**Kick-off: palletizing cell for small packing halls**

Packers with a single line can't find people to stack cartons by hand. We will build them a palletizing cell: a collaborative robot that takes cartons from its own infeed conveyor and fills two pallets in turn, so that a truck can fetch one while the other fills. Plan for 200 cells a year, as a middle-priced product.

Fixed by the customers:
- Cartons are 500 × 300 × 242 mm and weigh 8 kg today. The tool flange must carry 20 kg, gripper included.
- Pallets are 1,270 mm square and 150 mm high. Stacks have seven layers of seven cartons, in rows parallel to the truck's way in: two end to end, three turned across, two end to end.
- The rollers' tops stand 780 mm above the floor, with at least 4.5 m of conveyor.
- The tool flange follows ISO 9409-1-50-4-M6.
- Supply is single-phase 230 V, 3 kW, with air at 6 bar.
- The bay is 3.7 m wide, both pallets included. Only the infeed may reach out of it, to one side.

Targets:
- Five cartons a minute, two shifts a day, indoors among cardboard dust.
- Under 750 kg without pallets and cartons.
- No fence. The robot stops when somebody walks up to the front, and stops follow EN 60204-1. Loss of power or air must drop neither arm nor carton. The conveyor must not draw a hand in (EN 619).
- Controls stand at the front, at standing height. People will lean on them: allow 200 N.
- A fitter on site can exchange a failed arm joint as a unit.

We are a machine builder with sheet-metal, milling and turning shops. Tooling must pay at this volume, which rules out pressure die casting. A few fitters do all the assembly, so build what you can on the bench.

## Design

**Where the far carton lies**

The stack settles the geometry. I put a narrow base between the pallets, the conveyor behind it and the robot on the base's centre line. With a half-width of 383 mm and a 5 mm guide strip, a pallet's centre lies 1,023 mm out. The farthest carton's centre is then 1,427 mm out and 252 mm along, or 1,449 mm from the robot's axis.

The wrist stands 232 mm above the carton's top: 624 mm above the floor for the first layer, 866 for the second, 2,076 for the seventh. A fixed arm at mid-height, 1,350 mm, would need 1,612 mm of reach. But stretched out to the seventh layer it crosses the stack's near edge at about 1,590 mm, and six layers already stand 1,602 mm high. The arm would hit the cartons, so the shoulder has to rise.

I choose 900 mm of lift. The shoulder then travels from 1,300 to 2,200 mm and ends above the highest wrist position. The links are 750 and 772 mm, 1,522 mm together. The wrist runs 168 mm beside the base axis, so the far carton of the second layer takes √(1,439² + 434²) = 1,503 mm. In the first layer it would take 1,590 mm, which is too far. Those two cartons are set down 100 mm short, and the middle row pushes them home. I accept that rather than lengthen an arm whose shoulder is already near its rating.

**Five axes are enough**

Cartons always hang level. Three parallel axes keep the tool plumb and a fifth turns the carton. A sixth joint would add about 3 kg at full reach, 45 N·m at the shoulder, and gain nothing here.

With estimated link masses the shoulder holds 9.81 × (20 × 1.522 + 4 × 0.375 + 9 × 0.75 + 4 × 1.136 + 7 × 1.522) = 530 N·m. A 4.8 N·m motor through 160:1 at about 75 % efficiency gives 580 N·m, with 840 at peak. The elbow needs 220 to 240 N·m and has 280. The wrists have 60 N·m; with the tool plumb, a centred load passes through both wrist axes. The base turns about a vertical axis and needs torque only to accelerate, so it shares the shoulder's parts.

All five joints have one layout in three sizes: frameless motor, strain-wave gear, crossed roller bearing, brake and drive board round a hollow shaft. Planetary gears would need several stages and bring backlash, which the arm's length multiplies. The brakes hold through the gear: 5 × 160 = 800 N·m at the shoulder, 3.5 × 120 = 420 at the elbow.

For exchange on site, the shoulder and wrist 1 plug into the next housing by a hub, and the tubes plug in likewise. Radial screws under a silicone band hold them. At 840 N·m each of the shoulder hub's twelve M6 screws takes 840 / (12 × 0.082) = 850 N.

Housings and elbow are sand-cast A356: the branches make them costly to mill from solid, and sand patterns cost far less than die-casting dies. Output flanges and rotor shafts are turned steel, carriers and hubs turned 6061, and the caps moulded PC-ABS. The forearm tube, 90 × 3 mm, sags about 0.8 mm under 27 kg when counted over the whole link.

**A column that is short when closed**

Two nested tubes with 900 mm of stroke and 184 mm between their pad rows would end at least 1,328 mm above the floor when closed. The shoulder could not come below 1,566 mm, and the far cartons of at least two layers would be out of reach. Three stages, 170, 148 and 126 mm square, close to 936 mm and keep the same 184 mm.

The arm's 530 N·m puts 530 / 0.184 = 2.9 kN on a pad row, about 1 N/mm² on a 74 × 40 mm acetal pad. The stages are 6063 extrusions. The two sliding ones have milled outer faces, and half the pads stand on screws that take up tolerance and wear. Wipers keep the dust out.

A telescopic ball screw advances 16 mm a turn. The 3.2 N·m servo drives it 3:1 and gives 3,100 N at 260 mm/s. Weight takes an estimated 1,150 N and pad drag 580 N. While the base joint gives its rated torque, drag rises and the lift needs 3,880 N of its 6,200 N peak. A belt would be quieter, but if it broke, the motor's brake would no longer hold the arm. Three spur gears in grease keep that path solid: 12 N·m of braking at the screw against 2.6 needed.

**Narrow, therefore anchored**

A wider base would resist tipping, but 20 mm more on each side puts the second layer out of reach. The feet stand 334 mm from the centre. Stand, arm and payload, about 378 kg, resist with 378 × 9.81 × 0.334 = 1,240 N·m. An abrupt stop at full height and reach tips with an estimated 1,450. The cell therefore must be anchored: two brackets at the rear take four M12 floor anchors.

The base is welded from sawn box sections and laser-cut plate. The mast is a 50 × 5 mm box section; 200 N at the pendant bends its foot with about 20 N/mm².

**Bringing and gripping the carton**

The conveyor is 5.4 m of slotted aluminium profile with 70 rollers at 76.2 mm, so at least three carry a carton's 300 mm length. Motor rollers in every zone would cost more wiring; one 50 W roller drives the rest through a chain. The pitch is six chain links, so every driven sprocket meets the chain in the same phase. Two jaws set 510 mm apart and a stop bar square the carton. They stand 50 mm above the rollers, which leaves room for a flat hand only. A hood, end covers and an inner wall guard the chain.

Eight 72 mm cups span 472 × 272 mm, inside the carton's edge. At only 0.2 bar of vacuum they hold over 500 N, against 177 N for an 18 kg carton. The price is that the gripper suits this one carton size.

**Power, cables and hoses**

A 48 V supply feeds the arm through a 40 A fuse, and a 24 V supply feeds the controls. The arm cable and a 6 mm air hose run under the deck and up an energy chain behind the column. From there wires and a 4 mm hose go through the hollow joints, with swivels at the shoulder, the wrist and the tool. In the base and the elbow the hose itself twists. After a scanner stop the motors hold under power; after an emergency stop they brake first, then a contactor cuts them off and the brakes close.

**Building and servicing it**

The base is welded and coated, and the column is built up on its foot plate and bolted down. Joints are built, run in and zeroed on the bench, then joined by their screws. Cabinets and mast follow, then wiring, anchoring and the conveyor. The lift motor comes out from above. The cabinet doors open fully only when the left pallet is away.

**Check against the brief**

- Payload 20 kg: not shown. Holding a centred load at full reach takes 530 of 580 N·m, which is too close for estimated link masses and gear efficiency. The drawn links must be weighed and the joint's torque measured; if it falls short, the shoulder needs a stronger motor or gear, whichever limits it. Accelerating it there draws on the peak torque and is to be tested.
- Seven layers: within reach from the second up. The first needs the push, which is to be tested, as are the arm's clearances over the stack.
- Roller height 780 mm, conveyor 5.4 m, tool flange, 230 V and 6 bar: met.
- Bay: met, 3,316 of 3,700 mm over both pallets. Only the conveyor reaches out of it, to one side.
- Mass: probably missed. The estimate was 660 kg, but the drawn pieces add up to about 760, nearly 400 of them in the conveyor; to be weighed. The conveyor must lose ten rollers at its infeed end: the rollers alone save 10 × 1.5 = 15 kg, and 5,400 − 762 = 4,638 mm remain. Fewer cartons can then wait on it.
- Five a minute: a fourth-layer cycle takes 8.6 s at steady speeds, of the 12 s allowed. Higher layers, ramps and vacuum build-up are to be tested.
- 3 kW: missed if the loads coincide. Arm at its fuse rating, lift and controls together make 1,920 + 1,000 + 155 = 3,075 W before losses, and the time-lag fuse lets the arm draw more for seconds. The controller must keep them apart; to be tested.
- Two shifts: pads can be greased and reset; their wear is to be tested. The life of gears, bearings, ball screw and twisting wires and hoses must be worked out from the load cycle.
- Cardboard dust: column, joints and cabinets have wipers, seals and filters, to be tested. The cups can draw dust into the ejector's non-return valve, so a suction filter must be added.
- Unfenced front: a scanner watches it, and the stops are laid out as categories 1 and 2 of EN 60204-1. Stopping distance is to be tested, and the sides are left to each site's risk assessment. Someone could walk in there under a moving carton, so each side needs a scanner that stops the robot too.
- Fetching one pallet while the other fills: not shown. The truck comes in from the front, where the scanner stops the robot. All scanners must switch their fields with the side that the arm works on, and the front one's lead lacks the cores for it.
- Power or air loss: the brakes hold the arm. A non-return valve keeps the vacuum; how long is to be tested. Cardboard leaks, so the controller must set the carton down as soon as air fails; without power, the bistable valve leaves the ejector running. A power cut can stop the hall's compressor too, and the carton may fall once the air tank is empty. How long the tank lasts is to be checked at each site, and nobody may go under the carton meanwhile. This need stays open until a battery-backed supply lets arm and lift set the carton down first.
- Hand safety at the conveyor: 50 mm gap and guards provided; to be assessed to EN 619. The rollers can carry a forearm in after the hand, and ISO 13854 gives 120 mm for an arm, so jaws and stop must rise to that height. The 242 mm high carton still meets them.
- Controls at the front, at standing height: met, with the pendant at 1,244 mm. Leaning on them is met at the mast's foot, with about 20 of the 235 N/mm² that S235 bears, which leaves ample room for holes and welds. A push at the outer edge gives up to 140 in the button box's 5 mm plate and about 160 in the pendant's 3 mm cradle, so cradle and plastic housings are to be tested. The cradle's DC01 sheet is sure to bear only 140 and is rarely rolled thicker than 3 mm, so its arm must be of 4 mm S235: 160 × (3/4)² = 90 N/mm², of the 235 it bears.
- Joint exchange: met mechanically. Drawing wires and hoses through on site is to be tested.
- Price: not costed, nor is it shown that patterns, moulds and extrusion dies pay at 200 cells a year. Quotes must settle both.

The model that follows still lacks the shorter conveyor, the side scanners, the switched scanner fields, the suction filter, the battery-backed supply, the higher jaws and stop, and the thicker cradle arm. These seven and the controller's two tasks, keeping the loads apart and setting the carton down, must be in place before release.

design.py (build123d, millimetres) builds the pieces and their assembly, and ends with product, the parts list, where each made piece names the folder of its shop programs. Its other words: bodies: what moves as one, the first standing still; joins: how the copies of a body hold; joints: a tree, each at 0 in the pose drawn; stops: copies that meet at the end of a range; loops: pins that close a linkage; couples: gears, screws, belts and cables; order: each copy with the way it comes from, and how far; show: about six seconds of the product at work; yearly: how many are made in a year; spec: the ratings, loads, sizes and flows of such a product; drives: what moves each axis; tools: tool points with their payload; harnesses: wires and cables with their ends, holds and runs, cut to length. Part 1 of 6:

FILE: design.py
"""Dual-pallet palletizing cell: a five-axis collaborative arm on a three-stage lifting column."""

import math
from types import SimpleNamespace as Sizes

from build123d import *


YEARLY = 200
PITCH = {2.5: 0.45, 3: 0.5, 4: 0.7, 5: 0.8, 6: 1, 8: 1.25, 10: 1.5, 12: 1.75, 20: 2.5}
CLEAR = {3: 3.4, 4: 4.5, 5: 5.5, 6: 6.6, 8: 9, 10: 11, 12: 13.5}
HEAD = {3: 5.5, 4: 7, 5: 8.5, 6: 10, 8: 13, 10: 16, 12: 18}
CLINCH = {4: 5.4, 5: 6.4}
KEY = {3: 2.5, 4: 3, 5: 4, 6: 5, 8: 6, 10: 8, 12: 10}
SLIP = 0.04  # play of a pilot or a bonded seat, taken off the shaft
WIDE_SLIP, WIDE = 0.1, 100  # play of a pilot that is wider than this
GRIP = 0.012  # interference of a pressed bearing ring
LIGHT_GRIP = 0.005  # the same, where the bearing is preloaded
TUBE_GRIP = 0.03  # interference of a cable tube in its flange
GEAR_SLIP = 0.02  # play of the pilots that centre a strain wave gear
SPIGOT_SLIP = 0.08  # play of a joint's spigot in the link that it is dowelled to
STRETCH = 1.4  # by which a silicone ring is smaller across than its seat
LEAD = 0.5  # lead-in chamfer
TUBE_R = 8  # outer corners of the box sections
DRAFT = 1  # degrees, on moulded pieces

COLUMN_Y, FOOT_Z, FOOT_H = 605, 1072, 126
UPPER_ARM, FOREARM, STROKE, RAISED = 750, 772, 900, 10  # the column stands RAISED above its buffers; closed, its top stays 28 over the stages' rims (ISO 13854: 25 for a finger)
BASE_TURN, UPPER_LEAN, FOREARM_RISE, TOOL_TURN = 62, 18, 14.5, -7

# Joints. z = 0 is the output face, +z runs to the cap
BIG_BOARD = Sizes(name="large", d=124, hole=30, notch_x=36, notch_y=36, pcd=108, screw=4, standoff=30,
                  pegs={"J1": [(-12.5, -44), (8.5, -44)], "J2": [(29, -11.2), (29, -32.2)], "J3": [(25.5, 29.4), (25.5, 18)], "J6": [(-22, -36)]})
SMALL_BOARD = Sizes(name="small", d=78, hole=18, notch_x=20, notch_y=23, pcd=67, screw=3, standoff=25, pegs={"J1": [(0, -27)], "J2": [(16, -16.5)], "J3": [(15.5, 15.5)]})
BIG_CORE = Sizes(name="large", tube=25, tube_wall=2, bore=27, hub=33, flat=15.5, seat=35, rotor_seat=40, bearing="6907", bearing_d=55, bearing_w=10, split=42,
                 sleeve=40, seal_d=47, cover_d=78, cover_t=5.5, cover_pcd=66, cover_long=12, brake_d=84, brake_h=16, brake_pcd=74, screw=4, ring_d=56, bus=7.5, board=BIG_BOARD,
                 spring_h=2, spring_t=0.5, steady="6705", steady_d=32, v_ring=(33, 6))
SMALL_CORE = Sizes(name="small", tube=15, tube_wall=1, bore=16, hub=19, flat=9, seat=20, rotor_seat=23, bearing="6804", bearing_d=32, bearing_w=7, split=23.8,
                   sleeve=22, seal_d=28, cover_d=49, cover_t=5, cover_pcd=40, cover_long=8, brake_d=50, brake_h=12, brake_pcd=43, screw=3, ring_d=32, bus=3, board=SMALL_BOARD,
                   spring_h=1.5, spring_t=0.3, steady="6702", steady_d=21, v_ring=(21, 4.5))
LARGE = Sizes(name="large", core=BIG_CORE, d=180, wall=6, axis=112, seam=50, top=98, cap_r=12, ratio=160,
              cross_bore=70, cross_split=122, cross_d=165, cross_w=22, ledge=10, foot=8, case_pcd=154, case_screw=6, case_long=35, case_n=12,
              out_d=116, out_t=14, out_pcd=96, out_screw=8, out_long=45, out_n=8, dowel=6, dowel_long=40,
              cup_d=102, cup_long=42, boss_d=64, boss_t=7, boss_bore=32, cup_pcd=50, cup_screw=10, cup_screw_long=20, cup_n=8,
              spline_d=135, spline_w=15, spline_pcd=120, spline_screw=8, spline_long=25, spline_n=12,
              carrier_d=142, web=19, stator_d=120, stator_h=36, rotor_d=72, shield_t=12, shield_pcd=131, shield_long=20)
MEDIUM = Sizes(name="medium", core=BIG_CORE, d=150, wall=6, axis=100, seam=45, top=90, cap_r=12, ratio=120,
               cross_bore=55, cross_split=100, cross_d=135, cross_w=18, ledge=8, foot=6, case_pcd=126, case_screw=5, case_long=25, case_n=12,
               out_d=94, out_t=12, out_pcd=78, out_screw=6, out_long=35, out_n=8, dowel=5, dowel_long=32,
               cup_d=82, cup_long=34, boss_d=52, boss_t=6, boss_bore=29, cup_pcd=40, cup_screw=8, cup_screw_long=16, cup_n=8,
               spline_d=110, spline_w=12, spline_pcd=98, spline_screw=6, spline_long=20, spline_n=12,
               carrier_d=116, web=17, stator_d=100, stator_h=30, rotor_d=60, shield_t=12, shield_pcd=108, shield_long=20)
SMALL = Sizes(name="small", core=SMALL_CORE, d=96, wall=4, axis=68, seam=34, top=70, cap_r=6, ratio=100,
              cross_bore=35, cross_split=62, cross_d=86, cross_w=12, ledge=4, foot=4, case_pcd=80, case_screw=3, case_long=16, case_n=8,
              out_d=58, out_t=7, out_pcd=47, out_screw=4, out_long=22, out_n=8, dowel=3, dowel_long=20,
              cup_d=51, cup_long=24, boss_d=32, boss_t=4, boss_bore=17, cup_pcd=24, cup_screw=5, cup_screw_long=10, cup_n=8,
              spline_d=70, spline_w=7, spline_pcd=62, spline_screw=3, spline_long=12, spline_n=12,
              carrier_d=74, web=13, stator_d=60, stator_h=20, rotor_d=36, shield_t=8, shield_pcd=67, shield_long=14)
for j in (LARGE, MEDIUM, SMALL):
    j.carrier_z = j.cross_w + j.ledge
    j.cup_z = j.cross_w + j.out_t
    j.web_z = j.cup_z + j.cup_long
    j.spline_z = j.web_z - j.spline_w
    j.front_z = j.web_z + j.core.cover_t
    j.shoulder_z = j.front_z + j.core.bearing_w
    j.stator_z = j.web_z + j.web
    j.shield_z = j.stator_z + j.stator_h + 3
    j.rear_z = j.shield_z - 2
    j.brake_z = j.shield_z + j.shield_t
    j.encoder_z = j.brake_z + j.core.brake_h
    j.tube_z, j.tube_top = j.cross_w - 1.5, j.encoder_z + 12
    j.board_z = j.brake_z + j.core.board.standoff
    j.post_z = j.board_z + 1.6
    j.clip_pcd = (j.carrier_d + j.d) / 2 - j.wall - 1
SEAM_SLANT, CAP_SLANT, CAP_WALL, CAP_GAP, GASKET, POST = 25, 5, 2.5, 1, 1.5, 15
HOSE_TURN, BUS_TURN, CLIP_T, HOSE_Y, SWIVEL_NECK = 0, -22, 2, 2, 17
LEAD_TURN, BRAKE_START, BOLT_START = 28, 60, 22.5
POST_TURNS = (55, 135, 225, 305)  # of a cap's four screws, the two by the branch stand 10 degrees further out, clear of the board's sockets
READER_Z, READER_T, UNION_NECK = 3.5, 4, 6
SEAL_W, SEAL_LEDGE, COVER_PILOT, SEAT_LEAD, SEAT_TAPER = 4, 0.7, 1.5, 1, 0.25
SEAM_GAP, BASE_SEAM_GAP, FOOT_RING, SEAM_WALL, BAND_T, BAND_LIP = 3, 13, 6, 3, 1.5, 3

# A branch ends in a socket for a tube or for the next joint's hub, with radial screws under a band, so that each joint comes off whole from outside.
BASE_SOCKET = Sizes(name="base", d=180, end=111, room=160, bore=164, deep=18, band=15, screw=6, long=16, screws=12, web=18)
WRIST_2_SOCKET = Sizes(name="wrist 2", d=96, end=77, room=78, bore=82, deep=13, band=10, screw=4, long=10, screws=8, web=10)
SHOULDER_SOCKET = Sizes(name="shoulder", d=180, end=130, room=160, bore=164, deep=22, band=15, screw=6, long=16, screws=8, tube=148, tube_wall=4, flare=30)
ELBOW_SOCKET = Sizes(name="elbow", d=150, end=124, room=132, bore=136, deep=20, band=12, screw=5, long=12, screws=8, tube=148, tube_wall=4, flare=4)
FOREARM_SOCKET = Sizes(name="forearm", d=115, end=109, room=98, bore=102, deep=20, band=12, screw=5, long=12, screws=8, tube=90, tube_wall=3, flare=26)
WRIST_SOCKET = Sizes(name="wrist", d=93, end=80, room=78, bore=82, deep=16, band=10, screw=4, long=10, screws=8, tube=90, tube_wall=3, flare=3)
BOND_LAP, BOND_GAP, NECK_WALL = 30, 0.2, 4
LAP_STOCK = 0.5  # bored out of the drawn tube's wall at each end, so that the epoxy has its gap whatever the tube's tolerance
TUBE_DOWEL, DOWEL_TURN = 4, 180  # a cross dowel clocks each end to its tube, so that a link's two axes are parallel
SPIDER_T, SPIDER_Y, SPIDER_Z = 4, -12, 130
ELBOW_DROP, ELBOW_BEND, ELBOW_WALL = 106, 84, 14
FOOT_D, FOOT_PCD, FOOT_SEAT, FOOT_TOP = 240, 210, 20, 20
FOOT_PIN, FOOT_PIN_DEEP, FOOT_SLOT = 8, 12, 10  # one dowel stands in a hole, the other in a slot that points at it

# Tool flange: ISO 9409-1-50-4-M6
TOOL_D, TOOL_LONG, TOOL_NECK, TOOL_RING, TOOL_SKIRT, TOOL_ROOM, TOOL_PCD, TOOL_FLOOR = 96, 52, 16, 10, 86, 68, 77, 42
ISO_PCD, ISO_PILOT, ISO_RECESS = 50, 31.5, 6  # ISO 9409-1-50-4-M6
O_RING_FLOOR = ISO_RECESS - 1.7  # of the groove in the gripper's pilot
TOOL_BOARD = Sizes(d=62, hole=14, pcd=52, z=-33, start=75, notch_x=9, notch_y=-20)

# Gripper
HUB_D, HUB_H, HUB_BOSS, ARM_Z, ARM_W, ARM_SCREWS, LINK_T = 84, 26, 56, -46, 18, (20, 35), 10
CUP_IN, CUP_OUT, CUP_Y = 110, 200, 100  # the cups are set in, so that their lips span 472 x 272 and all seal on a 500 x 300 carton
CUP_D, CUP_TOP, CUP_LIP, STEM, STEM_LONG, STEM_FLATS, TALL_NUT, THIN_NUT = 72, -74, -112, 16, 45, 30, 15, 5
PORT_Z, SWITCH_Z, SWITCH_TURN, RELEASE_TURN = -15, -7, 315, 225
ARM_LONG, ARM_TURN = math.hypot(CUP_IN, CUP_Y), math.degrees(math.atan2(CUP_Y, CUP_IN))

DECK_Z, PLATE_T = 160, 12
OUTER = Sizes(w=170, corner=10, inner_corner=24, z=200, top=900, port=73.5, screw=10)
MIDDLE = Sizes(w=148, corner=20, inner_corner=28, z=227, top=908, port=59, screw=6)
INNER = Sizes(w=126, corner=24, inner_corner=40, z=235, top=946, port=44, screw=10)
OUTER.guides, MIDDLE.guides, INNER.guides = MIDDLE, INNER, None
STAGE_RISE = (STROKE - RAISED) / 2  # what each stage has still to rise in the one around it
# At full stroke the pad rows stand 184 apart. 530 N m puts 2.9 kN on a row, 1 N/mm2, and the greased pads drag with 580 N; with 1150 N of weight that is 1730 of
# the drive's 3100 N. While the swing speeds up or stops, the base joint's 580 N m adds 2150 N of drag: 3880 of the 6200 N peak, and 2270 as the mean of a cycle
STAGE_WALL, PAD_W, PAD_H, PAD_T, PAD_PLATE, SHIM, PAD_PEG, PAD_PEGS, PAD_IN = 6, 74, 40, 2.5, 2, 0.5, 10, 18, 22
# The sliding stages' outer faces are milled. Front and left pads lie on shims; right and rear pads stand on two screws each, which take up the profiles' tolerance and
# the wear. They are set from outside to PAD_PLAY at the tightest place of the stroke, the lower rows through key holes with the column raised
SET_FACES, ADJUSTER, ADJUSTER_LONG, ADJUSTERS, KEY_HOLE, PAD_PLAY = (90, 180), 12, 6, 60, 7.2, 0.05
PAD_WAY, HAUNCH, HAUNCH_SLOPE = PAD_W + 4, 3.5, 2  # the outer stage's walls are thicker from the pads' way to the corners, which take the pads' thrust
STAGE_STOCK, NIPPLE, NIPPLE_IN, WIPER_T, RIM_T = 0.8, 6, 47, 2, 3
LIFT_LEAD, BUFFER_H, NUT_FLANGE, NUT_PCD, THRUST_PCD = 8, 10, 96, 82, 40
NUT_TOP, INNER_NUT, INNER_NUT_H = MIDDLE.z + 74, 313, 86
LOWER_SCREW, LOWER_SCREW_TOP, SPLINE_BUSH = 25, 800, 40
SPLINE_END = LOWER_SCREW_TOP - SPLINE_BUSH - STAGE_RISE
SOLE_X, SOLE_FRONT, SOLE_REAR, SOLE_T = 132, -165, 176, 40
SOLE_BOLTS = [(x, y) for x in (-115, 115) for y in (-125, 0, 125)]
# Three spur gears run in grease in the sole, 3:1. Through them the motor's brake holds the arm, 12 N m against 2.6 at the screw. Motor, brake and pinion
# lift out from above with the column on its buffers, and the gears are inspected and greased through the motor's hole
MODULE, BACKLASH, WHEEL_TEETH, IDLER_TEETH, PINION_TEETH, GEAR_Z, GEAR_W, PINION_HUB = 1.5, 0.12, 72, 42, 24, 171, 12, 12
IDLER_Y = MODULE * (WHEEL_TEETH + IDLER_TEETH) / 2
MOTOR_Y = IDLER_Y + MODULE * (IDLER_TEETH + PINION_TEETH) / 2
GEAR_POCKET, POCKET_R, GEAR_RIM, GEAR_COVER_T, GEAR_RECESS, IDLER_PIN = 25, (59, 23), 13, 3, 3.2, 12
# The screw's two-way thrust bearing stands on a shoulder in the sole, and a cap clamps its outer ring
SUPPORT = Sizes(bearing_d=45, bearing_w=25, seat=15 - LIGHT_GRIP, split=28, shoulder_d=35, z=DECK_Z + GEAR_POCKET + 4, cap_d=66, cap_lip=3, head_z=11, pcd=55)
MOTOR_PCD, MOTOR_PILOT, MOTOR_RECESS, MOTOR_SHAFT, PINION_HOLE, MOTOR_LEADS = 90, 70, 3.5, 35, 42, (53, 140)
OCTAGON, OCTAGON_CORNER, TOP_T, RISER_D, RISER_FLANGE, RISER_PCD = 240, 62, 20, 180, 15, 212
RISER_Z = INNER.top + TOP_T
RISER_PORT_Z, SOCKET_THREAD, SOCKET_TURN, UNION_TURN, PLUG_LONG = 1020, 32, 55, 84, 90
CHAIN_Y, CHAIN_X, CHAIN_R, CHAIN_H, CHAIN_W, CHAIN_WALL, CHAIN_MOVING = 812, 14, 100, 36, 46, 4, 944
CHAIN_LINKS, CHAIN_BEND, CHAIN_PLAY, CHAIN_END = 27, 30, 1, 70  # a link bends one way, with a degree of play at both stops
CHAIN_PITCH = 2 * CHAIN_R * math.sin(math.radians(CHAIN_BEND / 2))
CHAIN_FIXED = CHAIN_MOVING - CHAIN_PITCH
GUIDE_FRONT, GUIDE_BACK, GUIDE_TOP, RISE = 784, 862, 952, (14, 847)

# Base
BASE_FRONT, BASE_REAR, END_T, BASE_X, BASE_LOW, FRAME_TOP = -287, 1290, 10, 383, 48, 148
BEAM_X, BEAM_W, RAIL_W, RAIL_H, CROSS, PLATE_X, DECK_X = 85, 40, 80, 60, 60, 145, 322
BASE_MID, BASE_HALF = (BASE_FRONT + BASE_REAR) / 2, (BASE_REAR - BASE_FRONT) / 2
CROSS_PITCH, LEDGE_T, TIE_Y, TIE_Z = 750, 5, (-200, 130, 420, 660, 930), 90
COVER_X, COVER_PITCH, FEET_X, FEET_OUT, LUG_Z, LUG_T, FOOT_PLATE_T = 165, 150, 334, 32, 56, 15, 10
COVER_SCREWS, LUG_SCREWS = [(COVER_X, COVER_PITCH * k) for k in range(-5, 6)], [(-34, 0), (34, 0)]
STRIP_T, STRIP_H, STRIP_HALF = 5, 50, 700
# Two brackets on the rear end plate take four M12 floor anchors, which the installer sets. A stop of the swing at full height and reach
# tips with 1450 N m against the weight's 1240; for a margin of 1.5 a bracket holds 1.8 kN, at 90 N/mm2
ANCHOR_X, ANCHOR_T, ANCHOR_W, ANCHOR_OUT, ANCHOR_BOLTS = 206.5, 8, 140, 75, [(x, z) for x in (-24.5, 24.5) for z in (99, 125)]
DOCK_T, DOCK_Z = 4, 155  # a link keeps the conveyor where the pick was taught
SENSOR_Y, SENSOR_Z = 40, 88
MAST_BOLTS = [(-40, 134), (40, 134), (-50, 68), (50, 68)]

CAB_LEFT, CAB_RIGHT, CAB_T, DOOR_DEEP, MOUNT_X = -92, 142, 2, 16, 118
FRONT_CAB = Sizes(name="Front", y=78, long=500, high=626, hinge=-1, locks=(120, 524), fan=(-2, 507), ways=(-110, 150), opens=93)
REAR_CAB = Sizes(name="Rear", y=1052, long=360, high=350, hinge=1, locks=(174,), fan=(40, 240), ways=(0,), opens=170)
GLANDS = [(x, z) for x in (-8, 38) for z in (330, 382)]
RAIL_Z, AIR_Y, AIR_Z, VALVE_X = 629, -228, 390, 111
ISOLATOR_Y, TERMINAL_Y, TERMINAL_PITCH, LIVE_WAYS, EARTH_WAYS = -14, 73, 6.2, 4, 6
BRIDGES = [(-TERMINAL_PITCH / 2, 5), (TERMINAL_PITCH / 2, -5)]  # L from way 1 to 3, N from way 2 to 4; ways 5 to 10 are earth blocks, joined by the rail
RAIL_UNITS = {"Isolator": Sizes(y=ISOLATOR_Y, w=50, h=76, deep=70), "Circuit breaker": Sizes(y=42, w=36, h=86, deep=72),
              "Terminal blocks": Sizes(y=TERMINAL_Y + LIVE_WAYS / 2 * TERMINAL_PITCH, w=LIVE_WAYS * TERMINAL_PITCH, h=64, deep=50),
              "Earth blocks": Sizes(y=TERMINAL_Y + (LIVE_WAYS + EARTH_WAYS / 2) * TERMINAL_PITCH, w=EARTH_WAYS * TERMINAL_PITCH, h=64, deep=50),
              "Supply 24 V": Sizes(y=172, w=63, h=124, deep=114), "Safety contactor": Sizes(y=244, w=72, h=86, deep=96)}
SUPPLY48 = Sizes(y=195, z=385, w=170, h=250, deep=64)
CONTROLLER = Sizes(y=-20, z=360, w=220, h=180, deep=130)
LIFT_DRIVE = Sizes(y=1052, z=385, w=90, h=170, deep=170)
FUSE = Sizes(y=296, z=300, w=24, h=60, deep=34)
RESISTOR = Sizes(y=1160, z=385, w=50, h=170, deep=30)
PANEL_UNITS = {"Supply 48 V": SUPPLY48, "Robot controller": CONTROLLER, "Lift drive": LIFT_DRIVE, "Brake resistor": RESISTOR}
EARTH_POINTS, LUG_X = [(-90, 580), (-30, 510), (100, 228), (950, 250), (1150, 240), (180, 225), (140, 228)], MOUNT_X - 0.6
MOUNT_T, BASE_STUD, STRAP_X, STRAP_Z, LOCK_LONG = 3, (60, 100), -28, 50, 22

# Mast
MAST, MAST_WALL, MAST_Y, MAST_TOP = 50, 5, -330, 1520
BRACKET_T, CRADLE_T, HEAD_T = 5, 3, 2.5
MAST_FACE = MAST_Y - MAST / 2
HEAD_X, HEAD_LOW, LAMP_X, LAMP_Y, DISPLAY_X, DISPLAY_Z = 90, 1440, 63, -316, 50, 1466
PENDANT_W, PENDANT_H, PENDANT_T, PENDANT_SPLIT, PENDANT_LEAN, PENDANT_AT = 302, 234, 44, 16, 15, (0, -460, 1244)
SCREEN_W, SCREEN_H, SCREEN_Y, PENDANT_STOP, PENDANT_POWER = 262, 166, -11, (116, 96), (76, 96)
PENDANT_SCREWS = [(x, y) for x in (-140.5, 140.5) for y in (-80, 62)]
PENDANT_SOCKET, PENDANT_ENABLE = (-115, -50), (115, -50)  # on its back
CRADLE_Z, CRADLE_SCREWS, HOOK_Z, HOOK_SHELF = 1232, (-40, 40), 690, 70
LEAD_WAY, LEAD_HOOK, HANK_R, HANK_TURNS = 1140, 1180, 120, 4  # the pendant's lead hangs in a hank behind the mast
BOX_X, BOX_Z, BOX_W, BOX_H, BOX_DEEP, BOX_DRAFT = 105, 992, 150, 208, 100, 0.6
BUTTONS = [(x, y) for y in (76, 26, -24) for x in (-34, 34)]
BOX_STOP, BOX_SCREWS = (0, -74), [(x, y) for x in (-67, 67) for y in (-96, 96)]
SCANNER_X, SCANNER_Y, SCANNER_Z, GUARD_SCREWS = 89, -357, 218, (168, 202)

# Conveyor
CONV_LEFT, CONV_LONG, CONV_Y, CONV_W, PROFILE, LOW_RAIL, HIGH_RAIL, CHANNEL_H = -4100, 5400, 2020, 640, 80, 115, 640, 100
DRIVE_LINKS, DRIVE_PITCH, TEETH, TOOTH_W, SPROCKET_D, CHAIN_OVER, WEAR_T = 838, 12.7, 10, 7.2, 44, 53, 5  # ISO 606 08B-1
# Each wear strip is slid onto a dovetail of its profile and screwed to it in the middle only, so that it grows freely with heat and damp
DOVETAIL_NECK, DOVETAIL_W, DOVETAIL_H, DOVETAIL_PLAY, WEAR_SCREW = 5, 7.4, 2, 0.4, 3
ROLLER_D, ROLLER_PITCH, ROLLER_Z, CHANNEL_W = 50, 6 * DRIVE_PITCH, 755, 35  # whole links apart, all sprockets stand in phase
RETURN_DROP, RETURN_SLANT = 8, 12  # only the upper run is in mesh: the slack one lies on its strip, 2.3 under the teeth
LEGS, TIES, CHANNEL_SCREWS = (-2660, -3 * ROLLER_PITCH, 3 * ROLLER_PITCH, 2660), (-2560, 0, 2560), [k * ROLLER_PITCH for k in (-32, -24, -12, 12, 24, 32)]
SENSOR_REACH, SENSOR_T, CHANNEL_TOP, HOOD_T, HOOD_RISE, HOOD_EDGE, CLAMP_T = 65, 4, 6, 2, 7, 70, 3
CHANNEL_MID, SLOT_OFF, SLOT_LIP = 12, 20, 3.5
CHANNEL_HOLE = 10  # ISO 273 coarse, for the M8 screws along the rail
HOOD_SCREWS = [(440 * k, CHANNEL_MID) for k in range(-6, 7)]
HOOD_HOLE = 8  # wide, for the hood is long: its clamps cover the holes and hold it sideways
ROLLERS = [(k - 34.5) * ROLLER_PITCH for k in range(69)]
PITCH_D = DRIVE_PITCH / math.sin(math.pi / TEETH)
DRIVE_X = ROLLERS[0] + (DRIVE_LINKS - TEETH) * DRIVE_PITCH / 2 - RETURN_DROP * math.tan(math.radians(RETURN_SLANT / 2))
TAKE_UP, TAKE_UP_T, TAKE_UP_SCREWS, AXLE_FLATS, AXLE_END = 6.5, 6, (-38, 12), 10, 340  # each way, which together is worth two links
NIP_GUARD_IN, NIP_GUARD_T, NIP_GUARD_SCREWS = 66, 1.5, [(50 + 520 * k, 20) for k in range(6)]
NIP_GUARD_FIXED, NIP_GUARD_SLOT = NIP_GUARD_SCREWS[3], 7.5  # one screw places each guard, and the others stand in slots
# The jaws slide in slots, and are set 10 wider than the carton. They and the stop stand 50 over the rollers, so that no hand is drawn in (EN 619)
PICK_X, LANE_Y, LANE_PLAY, FUNNEL_X, JAW_SLOT, SLEEVE_D, SLEEVE_H, STOP_T = 1730, -20, 10, (1590, 1700), (25, 85), 16, 50, 6
LINE_STOP_X, LINE_STOP_SCREWS = 2460, (-46, 46)  # a third stop button, behind the pick
PALLET, PALLET_H, PALLET_OUT, CARTON, CARTON_GAP = 1270, 150, 1800, (500, 300, 242), 4
# Each pallet lies against its guide strip, abreast of the column, and its stack is centred. From the second layer up the farthest carton takes 1503 of the arm's 1522
# from shoulder to wrist. The first layer's two outer cartons would take 1590: they are set down 100 short, at 1500, and the middle row pushes them home
PALLET_X = BASE_X + STRIP_T + PALLET / 2

ADD, CUT, KEEP = Mode.ADD, Mode.SUBTRACT, Mode.INTERSECT
TOP, FRONT, SIDE = Plane.XY, Plane.XZ, Plane.YZ  # their normals are +z, -y and +x
MIDDLE_POINT = [(0, 0)]


# ---------------------------------------------------------------- features

def sketch(points, plane=TOP):
    """A closed outline through (x, y) or (x, y, corner radius)."""
    with BuildSketch(plane) as outline:
        Polygon(*[p[:2] for p in points], align=None)
        for p in points:
            if len(p) > 2 and p[2]:
                fillet(outline.vertices().sort_by_distance((p[0], p[1], 0))[0], p[2])
    return outline.sketch


def pad(points, z0, z1, plane=TOP, mode=ADD):
    extrude(sketch(points, plane.offset(min(z0, z1))), amount=abs(z1 - z0), dir=plane.z_dir, mode=mode)


def spin(points, plane=TOP, mode=ADD):
    """Revolves (radius, height) about the plane's normal."""
    revolve(sketch(points, Plane(plane.origin, plane.x_dir, -plane.y_dir)), Axis(plane.origin, plane.z_dir), mode=mode)


def block(x0, x1, y0, y1, z0, z1, r=0, plane=TOP, mode=ADD):
    pad([(x0, y0, r), (x1, y0, r), (x1, y1, r), (x0, y1, r)], z0, z1, plane, mode)


def disc(d, z0, z1, at=MIDDLE_POINT, plane=TOP, mode=ADD):
    with BuildSketch(plane.offset(min(z0, z1))) as circles:
        with Locations(*at):
            Circle(d / 2)
    extrude(circles.sketch, amount=abs(z1 - z0), dir=plane.z_dir, mode=mode)


def bore(d, z0, z1, at=MIDDLE_POINT, plane=TOP):
    disc(d, z0, z1, at, plane, CUT)


def boss(d, tip, root, at=MIDDLE_POINT, mode=ADD, draft=DRAFT):
    """Moulded bosses or wells, d across at the tip and wider at the root."""
    for x, y in at:
        spin([(0, tip), (d / 2, tip), (d / 2 + abs(root - tip) * math.tan(math.radians(draft)), root), (0, root)], Plane((x, y, 0)), mode)


def tapped(d, mouth, end, at=MIDDLE_POINT, plane=TOP):
    """Blind tapped holes, drilled two pitches deeper than the thread."""
    bore(d, mouth, end, at, plane)
    bore(d - PITCH[d], mouth, end + math.copysign(2 * PITCH[d], end - mouth), at, plane)


def countersunk(d, face, back, at=MIDDLE_POINT):
    """Through holes for ISO 10642 screws, whose heads lie flush with the face."""
    hole, head = CLEAR[d] / 2, 1.12 * d
    for x, y in at:
        spin([(0, face), (head, face), (hole, face + math.copysign(head - hole, back - face)), (hole, back), (0, back)], Plane((x, y, 0)), CUT)


def circle(n, pcd, start=0):
    return [(pcd / 2 * math.cos(math.radians(start + 360 * k / n)), pcd / 2 * math.sin(math.radians(start + 360 * k / n))) for k in range(n)]


def slip(d):
    return WIDE_SLIP if d > WIDE else SLIP


def hexagon(flats):
    return circle(6, flats / math.cos(math.pi / 6))


def octagon(w, corner, r=0):
    a, b = w / 2, w / 2 - corner
    return [(x, y, r) for x, y in ((a, -b), (a, b), (b, a), (-b, a), (-a, b), (-a, -b), (-b, -a), (b, -a))]


def corners(x, y):
    return [(x, y), (-x, y), (-x, -y), (x, -y)]


def radial(turn, z, plane=TOP):
    """The plane whose normal points away from the axis at that angle and height."""
    return Plane(plane.location * Pos(0, 0, z) * Rot(0, 0, turn) * Rot(0, 90, 0))


def folded(points, t, r=None):
    """The section of a bent sheet: one face runs through the points, and the metal lies to its left."""
    r, line = r or t, [Vector(*p) for p in points]
    ways = [(b - a).normalized() for a, b in zip(line, line[1:])]
    near, far = [], []
    for p, a, b in zip(line, ways[:1] + ways, ways + ways[-1:]):
        turn = a.cross(b).Z
        q = p + Vector(-(a + b).Y, (a + b).X) * (t / (1 + a.dot(b)))
        radii = (0, 0) if abs(turn) < 1e-6 else (r + t, r) if turn > 0 else (r, r + t)
        near.append((p.X, p.Y, radii[0]))
        far.append((q.X, q.Y, radii[1]))
    return near + far[::-1]


def make_ring(d, hole, z0, z1, edge=0):
    with BuildPart() as ring:
        disc(d, z0, z1)
        bore(hole, z0, z1)
        if edge:
            chamfer(ring.edges().filter_by(GeomType.CIRCLE), edge)
    return ring.part


def box_tube(w, h, wall, z0, z1, plane=TOP):
    block(-w / 2, w / 2, -h / 2, h / 2, z0, z1, TUBE_R, plane)
    block(wall - w / 2, w / 2 - wall, wall - h / 2, h / 2 - wall, z0, z1, TUBE_R - wall, plane, CUT)


# ---------------------------------------------------------------- standard parts

def make_cap_screw(d, long):
    with BuildPart() as screw:
        spin([(0, -long), (0.4 * d, -long), (d / 2, 0.1 * d - long), (d / 2, 0), (HEAD[d] / 2, 0), (HEAD[d] / 2, d), (0, d)])
        pad(hexagon(KEY[d]), 0.45 * d, d, mode=CUT)
    return screw.part


def make_button_screw(d, long):
    head = {3: 5.7, 4: 7.6, 5: 9.5, 6: 10.5}[d]
    with BuildPart() as screw:
        spin([(0, -long), (d / 2, -long), (d / 2, 0), (head / 2, 0), (head / 2, 0.1 * d), (0.55 * d, 0.55 * d, 0.4 * d), (0, 0.55 * d)])
        pad(hexagon(0.6 * d), 0.15 * d, d, mode=CUT)
    return screw.part


def make_sunk_screw(d, long):
    with BuildPart() as screw:
        spin([(0, -long), (d / 2, -long), (d / 2, -0.62 * d), (1.12 * d, 0), (0, 0)])
        pad(hexagon(0.6 * d), -0.44 * d, 0, mode=CUT)
    return screw.part


def make_tapping_screw():
    with BuildPart() as screw:
        spin([(0, -13), (0.35, -13), (1.75, -10.2), (1.75, 0), (3.3, 0), (3.3, 1.7), (2.25, 2.9), (0, 2.9)])
        pad(hexagon(2.5), 1.3, 3, mode=CUT)
    return screw.part


def make_nut(d, flats, high):
    with BuildPart() as nut:
        pad(hexagon(flats), 0, high)
        bore(d, 0, high)
    return nut.part


def make_lock_nut():
    with BuildPart() as nut:  # ISO 7040 M5
        add(make_nut(5, 8, 4.7))
        spin([(2.5, 4.7), (3.75, 4.7), (3.75, 5.6), (3.2, 6.2), (2.5, 6.2)])
    return nut.part


def make_clinch_nut(d, body, shank):
    with BuildPart() as nut:
        spin([(d / 2, -0.9), (shank / 2, -0.9), (shank / 2, 0), (body / 2, 0), (body / 2, 2), (d / 2, 2)])
    return nut.part


def make_set_screw(d, long):
    with BuildPart() as screw:
        spin([(0, -long), (0.38 * d, -long), (d / 2, 0.12 * d - long), (d / 2, 0), (0, 0)])
        pad(hexagon(d / 2), -2.3, 0, mode=CUT)
    return screw.part


def make_dowel(d, long):
    with BuildPart() as dowel:
        disc(d, 0, long)
        chamfer(dowel.edges().filter_by(GeomType.CIRCLE), d / 10)
    return dowel.part


def make_standoff(d, long):
    with BuildPart() as standoff:
        pad(hexagon(HEAD[d]), 0, long)
        disc(d, -6, 0)
        bore(d, long - 8, long)
    return standoff.part


# ---------------------------------------------------------------- arm: castings, caps and tubes

def branch_plane(j):
    return Plane((0, 0, j.axis), x_dir=(0, 0, -1), z_dir=(1, 0, 0))


def seam_plane(j):
    return Plane(Pos(0, 0, j.axis + j.seam) * Rot(0, -SEAM_SLANT, 0))


def bolt_face(j, plane, wall, gap=SEAM_GAP):
    """Machines the face that a joint's output is screwed to: a land for the bearing's inner ring, a seat for the seam ring, pilot, threads and dowel."""
    seat, far = j.d / 2 - SEAM_WALL, j.d / 2 + 2
    spin([(j.out_d / 2, 1), (j.out_d / 2, -1), (seat, -1), (seat, -gap), (far, -gap), (far, 1)], plane, CUT)
    spin([(0, 0), (j.cross_bore / 2 + LEAD, 0), (j.cross_bore / 2, -LEAD), (j.cross_bore / 2, -wall - 1), (0, -wall - 1)], plane, CUT)
    bore(j.out_screw, -wall - 1, 0, circle(j.out_n, j.out_pcd, BOLT_START), plane)
    bore(j.dowel, -wall - 1, 0, [(j.out_pcd / 2, 0)], plane)


def screw_line(s):
    """How far a socket's radial screws lie behind its mouth."""
    return BAND_LIP + s.band / 2


def screw_seat(s):
    return s.d / 2 - BAND_T - 0.3


def screw_planes(s, mouth=TOP):
    return [radial(360 * (k + 0.5) / s.screws, -screw_line(s), mouth) for k in range(s.screws)]


def socket(s, plane):
    """Machines a tube socket whose mouth lies on the plane: bore, band groove and countersunk radial holes."""
    spin([(0, 0), (s.bore / 2 + LEAD, 0), (s.bore / 2, -LEAD), (s.bore / 2, -s.deep - 1), (0, -s.deep - 1)], plane, CUT)
    spin([(s.d / 2 - BAND_T, -BAND_LIP), (s.d / 2 + 3, -BAND_LIP), (s.d / 2 + 3, -BAND_LIP - s.band), (s.d / 2 - BAND_T, -BAND_LIP - s.band)], plane, CUT)
    seat, hole, head = screw_seat(s), CLEAR[s.screw] / 2, 1.12 * s.screw
    for screw in screw_planes(s, plane):
        spin([(0, s.bore / 2 - 2), (hole, s.bore / 2 - 2), (hole, seat - head + hole), (head + 2, seat + 2), (0, seat + 2)], screw, CUT)


def housing_skin(j, b):
    """Barrel and branch, blended, before the barrel is cut at the cap's seam."""
    root = j.d / 2 - 3
    with BuildPart() as skin:
        disc(j.d, 0, j.axis + j.d, plane=TOP.rotated((0, 0, 180)))
        spin([(0, 0), (root, 0), (b.d / 2, b.end), (0, b.end)], branch_plane(j))
        fillet([e for e in skin.edges() if e.geom_type not in (GeomType.LINE, GeomType.CIRCLE)], j.wall + 2)
    return skin.part


def branch_room(j, b, mode):
    spin([(0, 0), (b.room / 2, 0), (b.room / 2, b.end), (0, b.end)], branch_plane(j), mode)


def bearing_seat(j):
    return j.cross_d + slip(j.cross_d) - SLIP


def make_housing(j, b):
    room, seat, pilot = j.d / 2 - j.wall, bearing_seat(j) / 2, j.carrier_d / 2
    with BuildPart() as housing:
        add(housing_skin(j, b))
        split(bisect_by=seam_plane(j), keep=Keep.BOTTOM)
        spin([(0, 0), (seat + LEAD, 0), (seat, LEAD), (seat, j.cross_w), (pilot, j.cross_w), (pilot, j.carrier_z), (room, j.carrier_z), (room, 2 * j.d), (0, 2 * j.d)],
             TOP.rotated((0, 0, 180)), CUT)
        bore(CLEAR[j.case_screw], j.cross_w, j.carrier_z, case_screws(j))
        branch_room(j, b, CUT)
        socket(b, branch_plane(j).offset(b.end))
    return housing.part


def hub_thread(s):
    """The radii at which a hub's radial threads start and end."""
    return (s.bore - slip(s.bore)) / 2, screw_seat(s) - s.long - 2 * PITCH[s.screw]


def make_output_hub(j, s):
    """Stays on its joint's output, and plugs into the neighbouring housing's socket"""
    (spigot, thread), rim, low, hollow = hub_thread(s), j.d / 2 - SEAM_WALL, -SEAM_GAP - s.deep, s.bore / 2 - 3 * s.screw
    with BuildPart() as hub:
        spin([(0, 0), (rim, 0), (rim, -SEAM_GAP), (spigot, -SEAM_GAP), (spigot, low + 1), (spigot - 1, low), (hollow, low), (hollow, -s.web), (0, -s.web)])
        bolt_face(j, TOP, s.web)
        for plane in screw_planes(s, TOP.offset(-SEAM_GAP)):
            tapped(s.screw, spigot, thread, plane=plane)
    return hub.part


ELBOW_MOUTH = Plane((FOREARM_SOCKET.end, 0, -ELBOW_DROP), x_dir=(0, 0, -1), z_dir=(1, 0, 0))


def elbow_body(d0, d1, start, end):
    """A quarter bend that narrows from d0 at height start to d1 at x = end."""
    rows = [(Plane((0, 0, start), (-1, 0, 0), (0, 0, -1)), d0)]
    for k in range(9):
        a, t = math.radians(90 * k / 8), k / 8
        centre = (ELBOW_BEND * (1 - math.cos(a)), 0, ELBOW_BEND * (1 - math.sin(a)) - ELBOW_DROP)
        rows.append((Plane(centre, (-math.cos(a), 0, -math.sin(a)), (math.sin(a), 0, -math.cos(a))), d0 + (d1 - d0) * t * t * (3 - 2 * t)))
    with BuildPart() as body:
        loft([Face(Wire.make_circle(d / 2, plane)) for plane, d in rows[1:]])
        disc(d0, 0, start + ELBOW_DROP - ELBOW_BEND, plane=rows[0][0])
        disc(d1, 0, end - ELBOW_BEND, plane=rows[-1][0])
    return body.part


def make_elbow():
    s = FOREARM_SOCKET
    with BuildPart() as elbow:
        add(elbow_body(MEDIUM.d, s.d, 0, s.end))
        add(elbow_body(MEDIUM.d - 2 * MEDIUM.wall, s.room, -ELBOW_WALL, s.end + 1), mode=CUT)
        bolt_face(MEDIUM, TOP, ELBOW_WALL)
        socket(s, ELBOW_MOUTH)
    return elbow.part


def board_posts(b):
    return [circle(1, b.pcd, turn)[0] for turn in POST_TURNS]


def cap_body(j, wall):
    seam = j.axis + j.seam
    with BuildPart() as body:
        boss(j.d * (1 - math.tan(math.radians(DRAFT))) - 2 * wall, seam + j.d / 2, seam - j.d / 2)
        split(bisect_by=Plane(Pos(0, 0, j.axis + j.top - wall) * Rot(0, -CAP_SLANT, 0)), keep=Keep.BOTTOM)
        fillet(body.faces().sort_by(Axis.Z)[-1].edges(), j.cap_r - wall)
    return body.part


def make_cap(j):
    board, seat = j.core.board, j.post_z + POST
    posts = board_posts(board)
    with BuildPart() as room:
        add(cap_body(j, CAP_WALL))
        boss(HEAD[board.screw] + 5, seat, 2 * j.d, posts, CUT)
    with BuildPart() as cap:
        add(cap_body(j, 0))
        add(room.part, mode=CUT)
        split(bisect_by=seam_plane(j).offset(CAP_GAP), keep=Keep.TOP)
        bore(CLEAR[board.screw], seat, 2 * j.d, posts)
        boss(HEAD[board.screw] + 1, seat + 3, 2 * j.d, posts, CUT)
    return cap.part


def make_cap_gasket(j):
    stretch, r = 1 / math.cos(math.radians(SEAM_SLANT)), j.d / 2
    with BuildPart() as gasket:
        with BuildSketch():
            Ellipse(r * stretch, r)
            Ellipse((r - j.wall) * stretch, r - j.wall, mode=CUT)
        extrude(amount=GASKET)
    return gasket.part


def make_band(s):
    return make_ring(s.d, s.d - 2 * BAND_T - STRETCH, 0, s.band)


def make_seam_ring(j, gap=SEAM_GAP):
    """Covers the seam and runs 0.3 clear of the housing; the bearing's own seal lies behind it."""
    return make_ring(j.d, j.d - 2 * SEAM_WALL - STRETCH, 0, gap - 0.3)


def make_foot_ring():
    """Lies under the base's seam ring."""
    return make_ring(LARGE.d, LARGE.d - 2 * SEAM_WALL - STRETCH, 0, FOOT_RING)


def lap_bore(s):
    return s.tube - 2 * (s.tube_wall - LAP_STOCK)


def make_tube_end(s):
    """z = 0 bears on the socket's mouth; the tube is bonded over the other end."""
    spigot, lap, tube, top = (s.bore - slip(s.bore)) / 2, (lap_bore(s) - BOND_GAP) / 2, s.tube / 2, s.flare + BOND_LAP
    hole, neck = s.bore / 2 - 1.5 * s.screw, tube - s.tube_wall - NECK_WALL
    if s.flare > 10:
        outside = [(s.d / 2, 0), (s.d / 2, 5, 6), (tube, s.flare - 9, 16), (tube, s.flare)]
        inside = [(neck, top), (neck, 12), (hole, 0), (hole, -s.deep)]
    else:
        outside = [(s.d / 2, 0), (tube, s.flare)]
        inside = [(neck, top), (neck, 10), (hole, 0), (hole, -s.deep)]
    with BuildPart() as end:
        spin([(spigot - 1, -s.deep), (spigot, 1 - s.deep), (spigot, 0), *outside, (lap, s.flare), (lap, top - 1), (lap - 1, top), *inside])
        for plane in screw_planes(s):
            bore(s.screw, hole - 1, spigot + 1, plane=plane)
        bore(TUBE_DOWEL, neck - 1, tube, plane=radial(DOWEL_TURN, top - BOND_LAP / 2))
    return end.part


def tube_length(link, a, b):
    return link - a.end - a.flare - b.end - b.flare


def make_arm_tube(link, a, b):
    long, lap = tube_length(link, a, b), lap_bore(a) / 2
    with BuildPart() as tube:
        add(make_ring(a.tube, a.tube - 2 * a.tube_wall, 0, long))
        for end in (TOP, Plane((0, 0, long), (1, 0, 0), (0, 0, -1))):
            spin([(0, 0), (lap + LEAD, 0), (lap, LEAD), (lap, BOND_LAP + 1), (0, BOND_LAP + 1)], end, CUT)
        for z in (BOND_LAP / 2, long - BOND_LAP / 2):
            bore(TUBE_DOWEL, 0, a.tube, plane=radial(DOWEL_TURN, z))
    return tube.part


FOOT_DOWELS = circle(2, FOOT_PCD, 90)


def make_arm_foot():
    r, neck, bolt = FOOT_D / 2, LARGE.d / 2, FOOT_PCD / 2
    with BuildPart() as foot:
        spin([(82, 0), (r - 1, 0), (r, 1), (r, 24, 48), (neck, 94, 48), (neck, FOOT_H), (0, FOOT_H), (0, FOOT_H - FOOT_TOP), (82, FOOT_H - FOOT_TOP, 12)])
        bolt_face(LARGE, TOP.offset(FOOT_H), FOOT_TOP, BASE_SEAM_GAP + FOOT_RING)
        for k in range(6):
            pad([(bolt - 16, 0, 11), (bolt + 24, -38), (bolt + 24, 38)], FOOT_SEAT, FOOT_H, TOP.rotated((0, 0, 60 * k)), CUT)
        bore(CLEAR[10], 0, FOOT_SEAT, circle(6, FOOT_PCD))
        spin([(0, 0), (FOOT_PIN / 2, 0), (FOOT_PIN / 2, FOOT_PIN_DEEP), (0, FOOT_PIN_DEEP + 0.3 * FOOT_PIN)], Plane((*FOOT_DOWELS[0], 0)), CUT)
        with BuildSketch():
            with Locations(FOOT_DOWELS[1]):
                SlotOverall(FOOT_SLOT, FOOT_PIN, rotation=90)
        extrude(amount=FOOT_PIN_DEEP, mode=CUT)
    return foot.part


# ---------------------------------------------------------------- arm: inside a joint

def case_screws(j):
    return circle(j.case_n, j.case_pcd, 180 / j.case_n)


def shield_screws(j):
    return circle(3, j.shield_pcd)


def cover_screws(c):
    return circle(4, c.cover_pcd, 45)


def make_cross_inner(j):
    with BuildPart() as ring:
        add(make_ring(j.cross_split, j.cross_bore, 0, j.cross_w, LEAD))
        bore(CLEAR[j.out_screw], 0, j.cross_w, circle(j.out_n, j.out_pcd, BOLT_START))
        bore(j.dowel + 0.2, 0, j.cross_w, [(j.out_pcd / 2, 0)])
    return ring.part


def make_cross_outer(j):
    with BuildPart() as ring:
        add(make_ring(j.cross_d - SLIP, j.cross_split + 0.1, 0, j.cross_w, LEAD))
        bore(j.case_screw, 0, j.cross_w, case_screws(j))
    return ring.part


def make_bearing_ring(c, outer):
    """One ring of a rotor bearing; the row of balls is drawn as a ridge on the inner ring."""
    race, face, edge, mid = (c.split / 2 + 0.05, c.bearing_d / 2, -0.3, c.bearing_w / 2) if outer else (c.split / 2, c.seat / 2, 0.3, c.bearing_w / 2)
    with BuildPart() as ring:
        spin([(face + edge, 0), (race, 0), (race, mid - 1.5), (race + 2, mid - 1), (race + 2, mid + 1), (race, mid + 1.5), (race, c.bearing_w),
              (face + edge, c.bearing_w), (face, c.bearing_w - 0.3), (face, 0.3)])
    return ring.part


def make_output_flange(j):
    """Its pilots centre the bearing and the flexspline, its spigot the next link; the cable tube is pressed down to its shoulder."""
    c, floor, top, spigot = j.core, j.cross_w - 3, j.cup_z + j.boss_t - 1, (j.cross_bore - SPIGOT_SLIP) / 2
    pilot, nose, tube, hollow = (j.cross_bore - GEAR_SLIP) / 2, (j.boss_bore - GEAR_SLIP) / 2, c.tube / 2, j.cross_bore / 2 - 2.5
    bolts = circle(j.out_n, j.out_pcd, BOLT_START)
    with BuildPart() as flange:
        spin([(hollow, -4), (spigot - LEAD, -4), (spigot, LEAD - 4), (spigot, 0), (pilot, LEAD), (pilot, j.cross_w), (j.out_d / 2, j.cross_w), (j.out_d / 2, j.cup_z - LEAD),
              (j.out_d / 2 - LEAD, j.cup_z), (nose, j.cup_z), (nose, top - 0.3), (nose - 0.3, top), (tube + 0.3, top), (tube, top - 0.3), (tube, j.tube_z),
              (tube - c.tube_wall, j.tube_z), (tube - c.tube_wall, floor, LEAD), (hollow, floor)])
        bore(CLEAR[j.out_screw], j.cross_w, j.cup_z, bolts)
        bore(HEAD[j.out_screw] + 1, j.cup_z - j.out_screw, j.cup_z, bolts)
        bore(j.cup_screw, floor, j.cup_z, circle(j.cup_n, j.cup_pcd))
        bore(j.dowel, j.cross_w, j.cup_z, [(j.out_pcd / 2, 0)])
    return flange.part


def make_cable_tube(j):
    """Ground all over; its far end runs in the encoder's bearing."""
    r, seat = j.core.tube / 2, j.cup_z + j.boss_t
    hole, grip = r - j.core.tube_wall, r + TUBE_GRIP / 2
    with BuildPart() as tube:
        spin([(hole, j.tube_z), (grip, j.tube_z), (grip, seat), (r, seat), (r, j.tube_top), (hole, j.tube_top)])
    return tube.part


def make_v_ring(c):
    """Grips the cable tube; its lip runs on the wave generator at z = 0 and keeps the grease out of the hollow shaft."""
    hole, r, high = c.tube / 2 - 0.3, c.v_ring[0] / 2, c.v_ring[1]
    with BuildPart() as ring:
        spin([(hole, -high), (r, -high), (r, -high / 2), (hole + 1.5, -high / 2), (r + 2, -0.5), (r + 1.6, 0.2), (hole, 0.3 - high / 2)])
    return ring.part


def make_steady_ring(c, outer):
    """One ring of the thin bearing that centres the cable tube in the encoder."""
    race = (c.tube + c.steady_d) / 2
    return make_ring(c.steady_d, race + 0.1, 0, READER_T, 0.2) if outer else make_ring(race, c.tube, 0, READER_T, 0.2)


def make_wave_spring(c):
    """Three waves, drawn 0.2 higher than its room; free, it is twice as high as that room."""
    hole, r, rise = c.seal_d / 2, c.bearing_d / 2 - 0.3, c.spring_h + 0.2 - c.spring_t

    def strip(turn):
        z = rise * math.sin(math.radians(1.5 * turn)) ** 2
        return sketch([(hole, z), (r, z), (r, z + c.spring_t), (hole, z + c.spring_t)], FRONT.rotated((0, 0, turn))).face()

    halves = [[strip(start + 10 * k) for k in range(19)] for start in (0, 180)]
    with BuildPart() as spring:
        for half in halves:
            loft(half, ruled=True)
    return spring.part


def make_flexspline(j):
    r, z, hole = j.cup_d / 2, j.cup_z, j.boss_bore / 2
    with BuildPart() as cup:
        spin([(hole, z), (j.boss_d / 2, z), (j.boss_d / 2, z + 1), (r, z + 1, 2), (r, j.web_z - 0.5), (r - 0.8, j.web_z - 0.5), (r - 0.8, z + 1.8, 1.2),
              (j.boss_d / 2, z + 1.8), (j.boss_d / 2, z + j.boss_t), (hole, z + j.boss_t)])
        bore(CLEAR[j.cup_screw], z, z + j.boss_t, circle(j.cup_n, j.cup_pcd))
    return cup.part


def make_circular_spline(j):
    with BuildPart() as spline:
        add(make_ring(j.spline_d - GEAR_SLIP, j.cup_d + 0.2, j.spline_z, j.web_z, LEAD))
        bore(CLEAR[j.spline_screw], j.spline_z, j.web_z, circle(j.spline_n, j.spline_pcd))
    return spline.part

def flatted_bore(c, z0, z1):
    with BuildSketch(TOP.offset(z0)) as hole:
        Circle(c.hub / 2)
        with Locations((c.flat + SLIP / 2 + c.hub / 2, 0)):
            Rectangle(c.hub, c.hub, mode=CUT)
    extrude(hole.sketch, amount=z1 - z0, mode=CUT)


def make_wave_generator(j):
    with BuildPart() as cam:
        disc(j.cup_d - 1.8, j.spline_z, j.web_z - 1)
        flatted_bore(j.core, j.spline_z, j.web_z)
    return cam.part


def make_stator_carrier(j):
    """The front bearing goes in from the gear's side, and lies between a solid shoulder and the seal cover."""
    c, r, z = j.core, j.carrier_d / 2, j.carrier_z
    pilot, ring, recess, mouth = r - slip(j.carrier_d) / 2, (c.bearing_d - GRIP) / 2, c.cover_d / 2 + 0.2, j.front_z - COVER_PILOT
    with BuildPart() as carrier:
        spin([(j.spline_d / 2 + LEAD, z - 3), (pilot - LEAD, z - 3), (pilot, z - 3 + LEAD), (pilot, z), (j.cross_d / 2, z), (j.cross_d / 2, z + j.foot), (r, z + j.foot),
              (r, j.shield_z), (j.stator_d / 2 + LEAD, j.shield_z), (j.stator_d / 2, j.shield_z - LEAD), (j.stator_d / 2, j.stator_z),
              (c.seal_d / 2, j.stator_z), (c.seal_d / 2, j.shoulder_z), (ring, j.shoulder_z), (ring, mouth + LEAD), (ring + LEAD, mouth), (recess, mouth), (recess, j.web_z),
              (j.spline_d / 2, j.web_z), (j.spline_d / 2, z - 3 + LEAD)])
        bore(CLEAR[j.case_screw], z, z + j.foot, case_screws(j))
        tapped(j.spline_screw, j.web_z, j.spline_z + j.spline_long + 2, circle(j.spline_n, j.spline_pcd))
        tapped(c.screw, mouth, j.web_z + c.cover_long + 1, cover_screws(c))
        tapped(c.screw, j.shield_z, j.brake_z - j.shield_long - 1.5, shield_screws(j))
        tapped(3, r, r - 4.5, plane=branch_plane(j))  # for an air swivel
    return carrier.part


def make_seal_cover(c):
    """Its pilot centres the seal and holds the front bearing's outer ring. The seal is pressed in over a 20 degree lead-in, down to a ledge."""
    pilot, seal, hole, flange = (c.bearing_d - SLIP) / 2, c.seal_d / 2, c.sleeve / 2 + 1.5, c.cover_t - COVER_PILOT
    with BuildPart() as cover:
        spin([(hole, 0), (c.cover_d / 2, 0), (c.cover_d / 2, flange - 0.3), (c.cover_d / 2 - 0.3, flange), (pilot, flange), (pilot, c.cover_t - 0.3), (pilot - 0.3, c.cover_t),
              (seal + 0.3, c.cover_t), (seal, c.cover_t - 0.8), (seal, SEAL_LEDGE), (hole, SEAL_LEDGE)])
        countersunk(c.screw, 0, flange, cover_screws(c))
    return cover.part


def make_seal_sleeve(c):
    """The seal's hardened track, with an 18 degree cone for its lip. It passes the gear's outward thrust from the wave generator to the bearing's inner ring."""
    hole, r = c.hub / 2, c.sleeve / 2
    with BuildPart() as sleeve:
        spin([(hole, -1), (r - LEAD, -1), (r, 3 * LEAD - 1), (r, c.cover_t), (hole + 0.3, c.cover_t), (hole, c.cover_t - 0.3)])
    return sleeve.part


def make_lip_seal(c):
    return make_ring(c.seal_d + 0.2, c.sleeve - 0.6, 0, SEAL_W)


def make_rotor_shaft(j):
    c, top = j.core, j.encoder_z + READER_Z - 0.5
    hub, seat, rotor, rear = (c.hub - SLIP) / 2, (c.seat + GRIP) / 2, (c.rotor_seat - SLIP) / 2, j.rear_z + c.bearing_w
    with BuildPart() as shaft:
        spin([(c.bore / 2, j.spline_z), (hub - 0.3, j.spline_z), (hub, j.spline_z + 0.3), (hub, j.front_z + 0.2), (seat - SEAT_TAPER, j.front_z + 0.2), (seat, j.front_z + SEAT_LEAD),
              (seat, j.shoulder_z), (rotor, j.shoulder_z), (rotor, j.stator_z + 1), (rotor + 2, j.stator_z + 1), (rotor + 2, j.stator_z + 3), (rotor, j.stator_z + 3),
              (rotor, j.rear_z - 0.3), (rotor - 0.3, j.rear_z), (seat, j.rear_z), (seat, rear - SEAT_LEAD), (seat - SEAT_TAPER, rear), (hub, rear), (hub, top - 0.3), (hub - 0.3, top), (c.bore / 2, top)])
        block(c.flat, c.seat, -c.seat, c.seat, j.spline_z, j.web_z - 1, mode=CUT)
        block(c.flat, c.seat, -c.seat, c.seat, j.brake_z, top, mode=CUT)
    return shaft.part


def make_stator(j):
    with BuildPart() as stator:
        add(make_ring(j.stator_d - slip(j.stator_d), j.rotor_d + 1, j.stator_z, j.stator_z + j.stator_h, LEAD))
        for k in range(12):
            block(j.rotor_d / 2 - 1, j.rotor_d / 2 + 5, -1, 1, j.stator_z, j.shield_z, plane=TOP.rotated((0, 0, 15 + 30 * k)), mode=CUT)
    return stator.part


def make_rotor(j):
    return make_ring(j.rotor_d, j.core.rotor_seat, j.stator_z + 3, j.stator_z + j.stator_h - 2, LEAD)


def make_end_shield(j):
    c, pilot, floor = j.core, (j.stator_d - slip(j.stator_d)) / 2, j.rear_z + j.core.bearing_w + j.core.spring_h
    with BuildPart() as shield:
        spin([(c.bearing_d / 2 + LEAD, j.rear_z), (pilot - LEAD, j.rear_z), (pilot, j.rear_z + LEAD), (pilot, j.shield_z), (j.carrier_d / 2, j.shield_z), (j.carrier_d / 2, j.brake_z),
              (c.seal_d / 2, j.brake_z), (c.seal_d / 2, floor), (c.bearing_d / 2, floor), (c.bearing_d / 2, j.rear_z + LEAD)])
        bore(CLEAR[c.screw], j.shield_z, j.brake_z, shield_screws(j))
        bore(c.screw, j.rear_z, j.brake_z, circle(3, c.brake_pcd, BRAKE_START) + board_posts(c.board))
        block(c.brake_d / 2 - 2, j.d, -8, 8, j.rear_z, j.brake_z, 4.5, TOP.rotated((0, 0, LEAD_TURN)), CUT)  # way for the motor leads
    return shield.part


def make_cable_clip(j):
    """Grips the bus wires and the hose where they leave for the branch."""
    x, edge = j.shield_pcd / 2, j.d / 2 - j.wall - 0.4
    with BuildPart() as clip:
        block(x - j.core.screw - 1.5, j.d, -0.19 * j.clip_pcd - j.core.bus / 2 - 4.5, 6, 0, CLIP_T, 2)
        disc(2 * edge, 0, CLIP_T, mode=KEEP)
        bore(CLEAR[j.core.screw], 0, CLIP_T, [(x, 0)])
        for d, turn in ((4, HOSE_TURN), (j.core.bus, BUS_TURN)):
            bore(d, 0, CLIP_T, circle(1, j.clip_pcd, turn))
            block(j.clip_pcd / 2, j.d, -d / 5, d / 5, 0, CLIP_T, plane=TOP.rotated((0, 0, turn)), mode=CUT)
    return clip.part


def make_cable_spider():
    """Sits in the forearm's tube end and grips the bus wires, so that the elbow's twist ends here; the hose passes beside them."""
    r = FOREARM_SOCKET.tube / 2 - FOREARM_SOCKET.tube_wall - NECK_WALL - BOND_GAP / 2
    with BuildPart() as spider:
        add(make_ring(2 * r, 2 * r - 8, 0, SPIDER_T))
        block(-5, 5, 2 - r, SPIDER_Y + 5, 0, SPIDER_T, 2)
        bore(SMALL_CORE.bus, 0, SPIDER_T, [(0, SPIDER_Y)])
        block(-0.8, 0.8, SPIDER_Y, 0, 0, SPIDER_T, mode=CUT)
    return spider.part


def make_hose_guide(c):
    """Sits in the board's centre hole and keeps the hose off the turning cable tube; the bus wires pass through its window."""
    d = c.board.hole
    with BuildPart() as guide:
        disc(d - BOND_GAP, 0, CLIP_T)
        with BuildSketch() as window:
            Circle(d / 2 - 1.5)
            with Locations((0, HOSE_Y - 3.2)):
                Rectangle(d, d, align=(Align.CENTER, Align.MIN), mode=CUT)
            fillet(window.vertices(), 1)
        extrude(window.sketch, amount=CLIP_T, mode=CUT)
        bore(4, 0, CLIP_T, [(0, HOSE_Y)])
    return guide.part


def make_brake_body(c):
    r, hole, room = c.brake_d / 2, c.hub / 2 + 1, c.brake_pcd / 2 - 3.5
    with BuildPart() as brake:
        spin([(hole, 0), (r, 0), (r, c.brake_h), (hole, c.brake_h), (hole, 5.7), (room, 5.7), (room, 1.8), (hole, 1.8)])
        bore(CLEAR[c.screw], 0, c.brake_h, circle(3, c.brake_pcd, BRAKE_START))
    return brake.part


def make_brake_disc(c):
    """Floats on the shaft's flat, so that both its faces grip: 800 N m at the shoulder against 530 of weight, 420 at the elbow against 240."""
    with BuildPart() as lining:
        disc(c.brake_pcd - 8, 2, 5.5)
        flatted_bore(c, 2, 6)
    return lining.part


def make_output_ring(c):
    """Its set screw lets it come off, so that the motor can be drawn out."""
    with BuildPart() as ring:
        add(make_ring(c.ring_d, c.tube + SLIP, 0, 4))
        bore(2.5, 0, c.ring_d, plane=radial(0, 2))
    return ring.part


def make_encoder_reader(c):
    legs = circle(3, c.brake_pcd, BRAKE_START)
    with BuildPart() as reader:
        add(make_ring(c.brake_d, c.steady_d - GRIP, READER_Z, READER_Z + READER_T))
        disc(c.screw + 3, 0, READER_Z, legs)
        bore(CLEAR[c.screw], 0, READER_Z + READER_T, legs)
    return reader.part


def make_drive_board(b):
    with BuildPart() as board:
        add(make_ring(b.d, b.hole, 0, 1.6))
        block(b.notch_x, b.d, -b.notch_y, b.notch_y, 0, 2, 1, mode=CUT)
        bore({3: 3.2, 4: 4.3}[b.screw], 0, 2, board_posts(b))
        bore(3, 0, 2, sum(b.pegs.values(), []))  # for the sockets' pegs
    return board.part


# ---------------------------------------------------------------- tool flange and gripper

TOOL_SPLIT = -TOOL_NECK - TOOL_RING
TOOL_SCREWS = circle(6, TOOL_PCD)
TOOL_SOCKET = radial(270, -33)
BOARD_POSTS = circle(3, TOOL_BOARD.pcd, TOOL_BOARD.start)
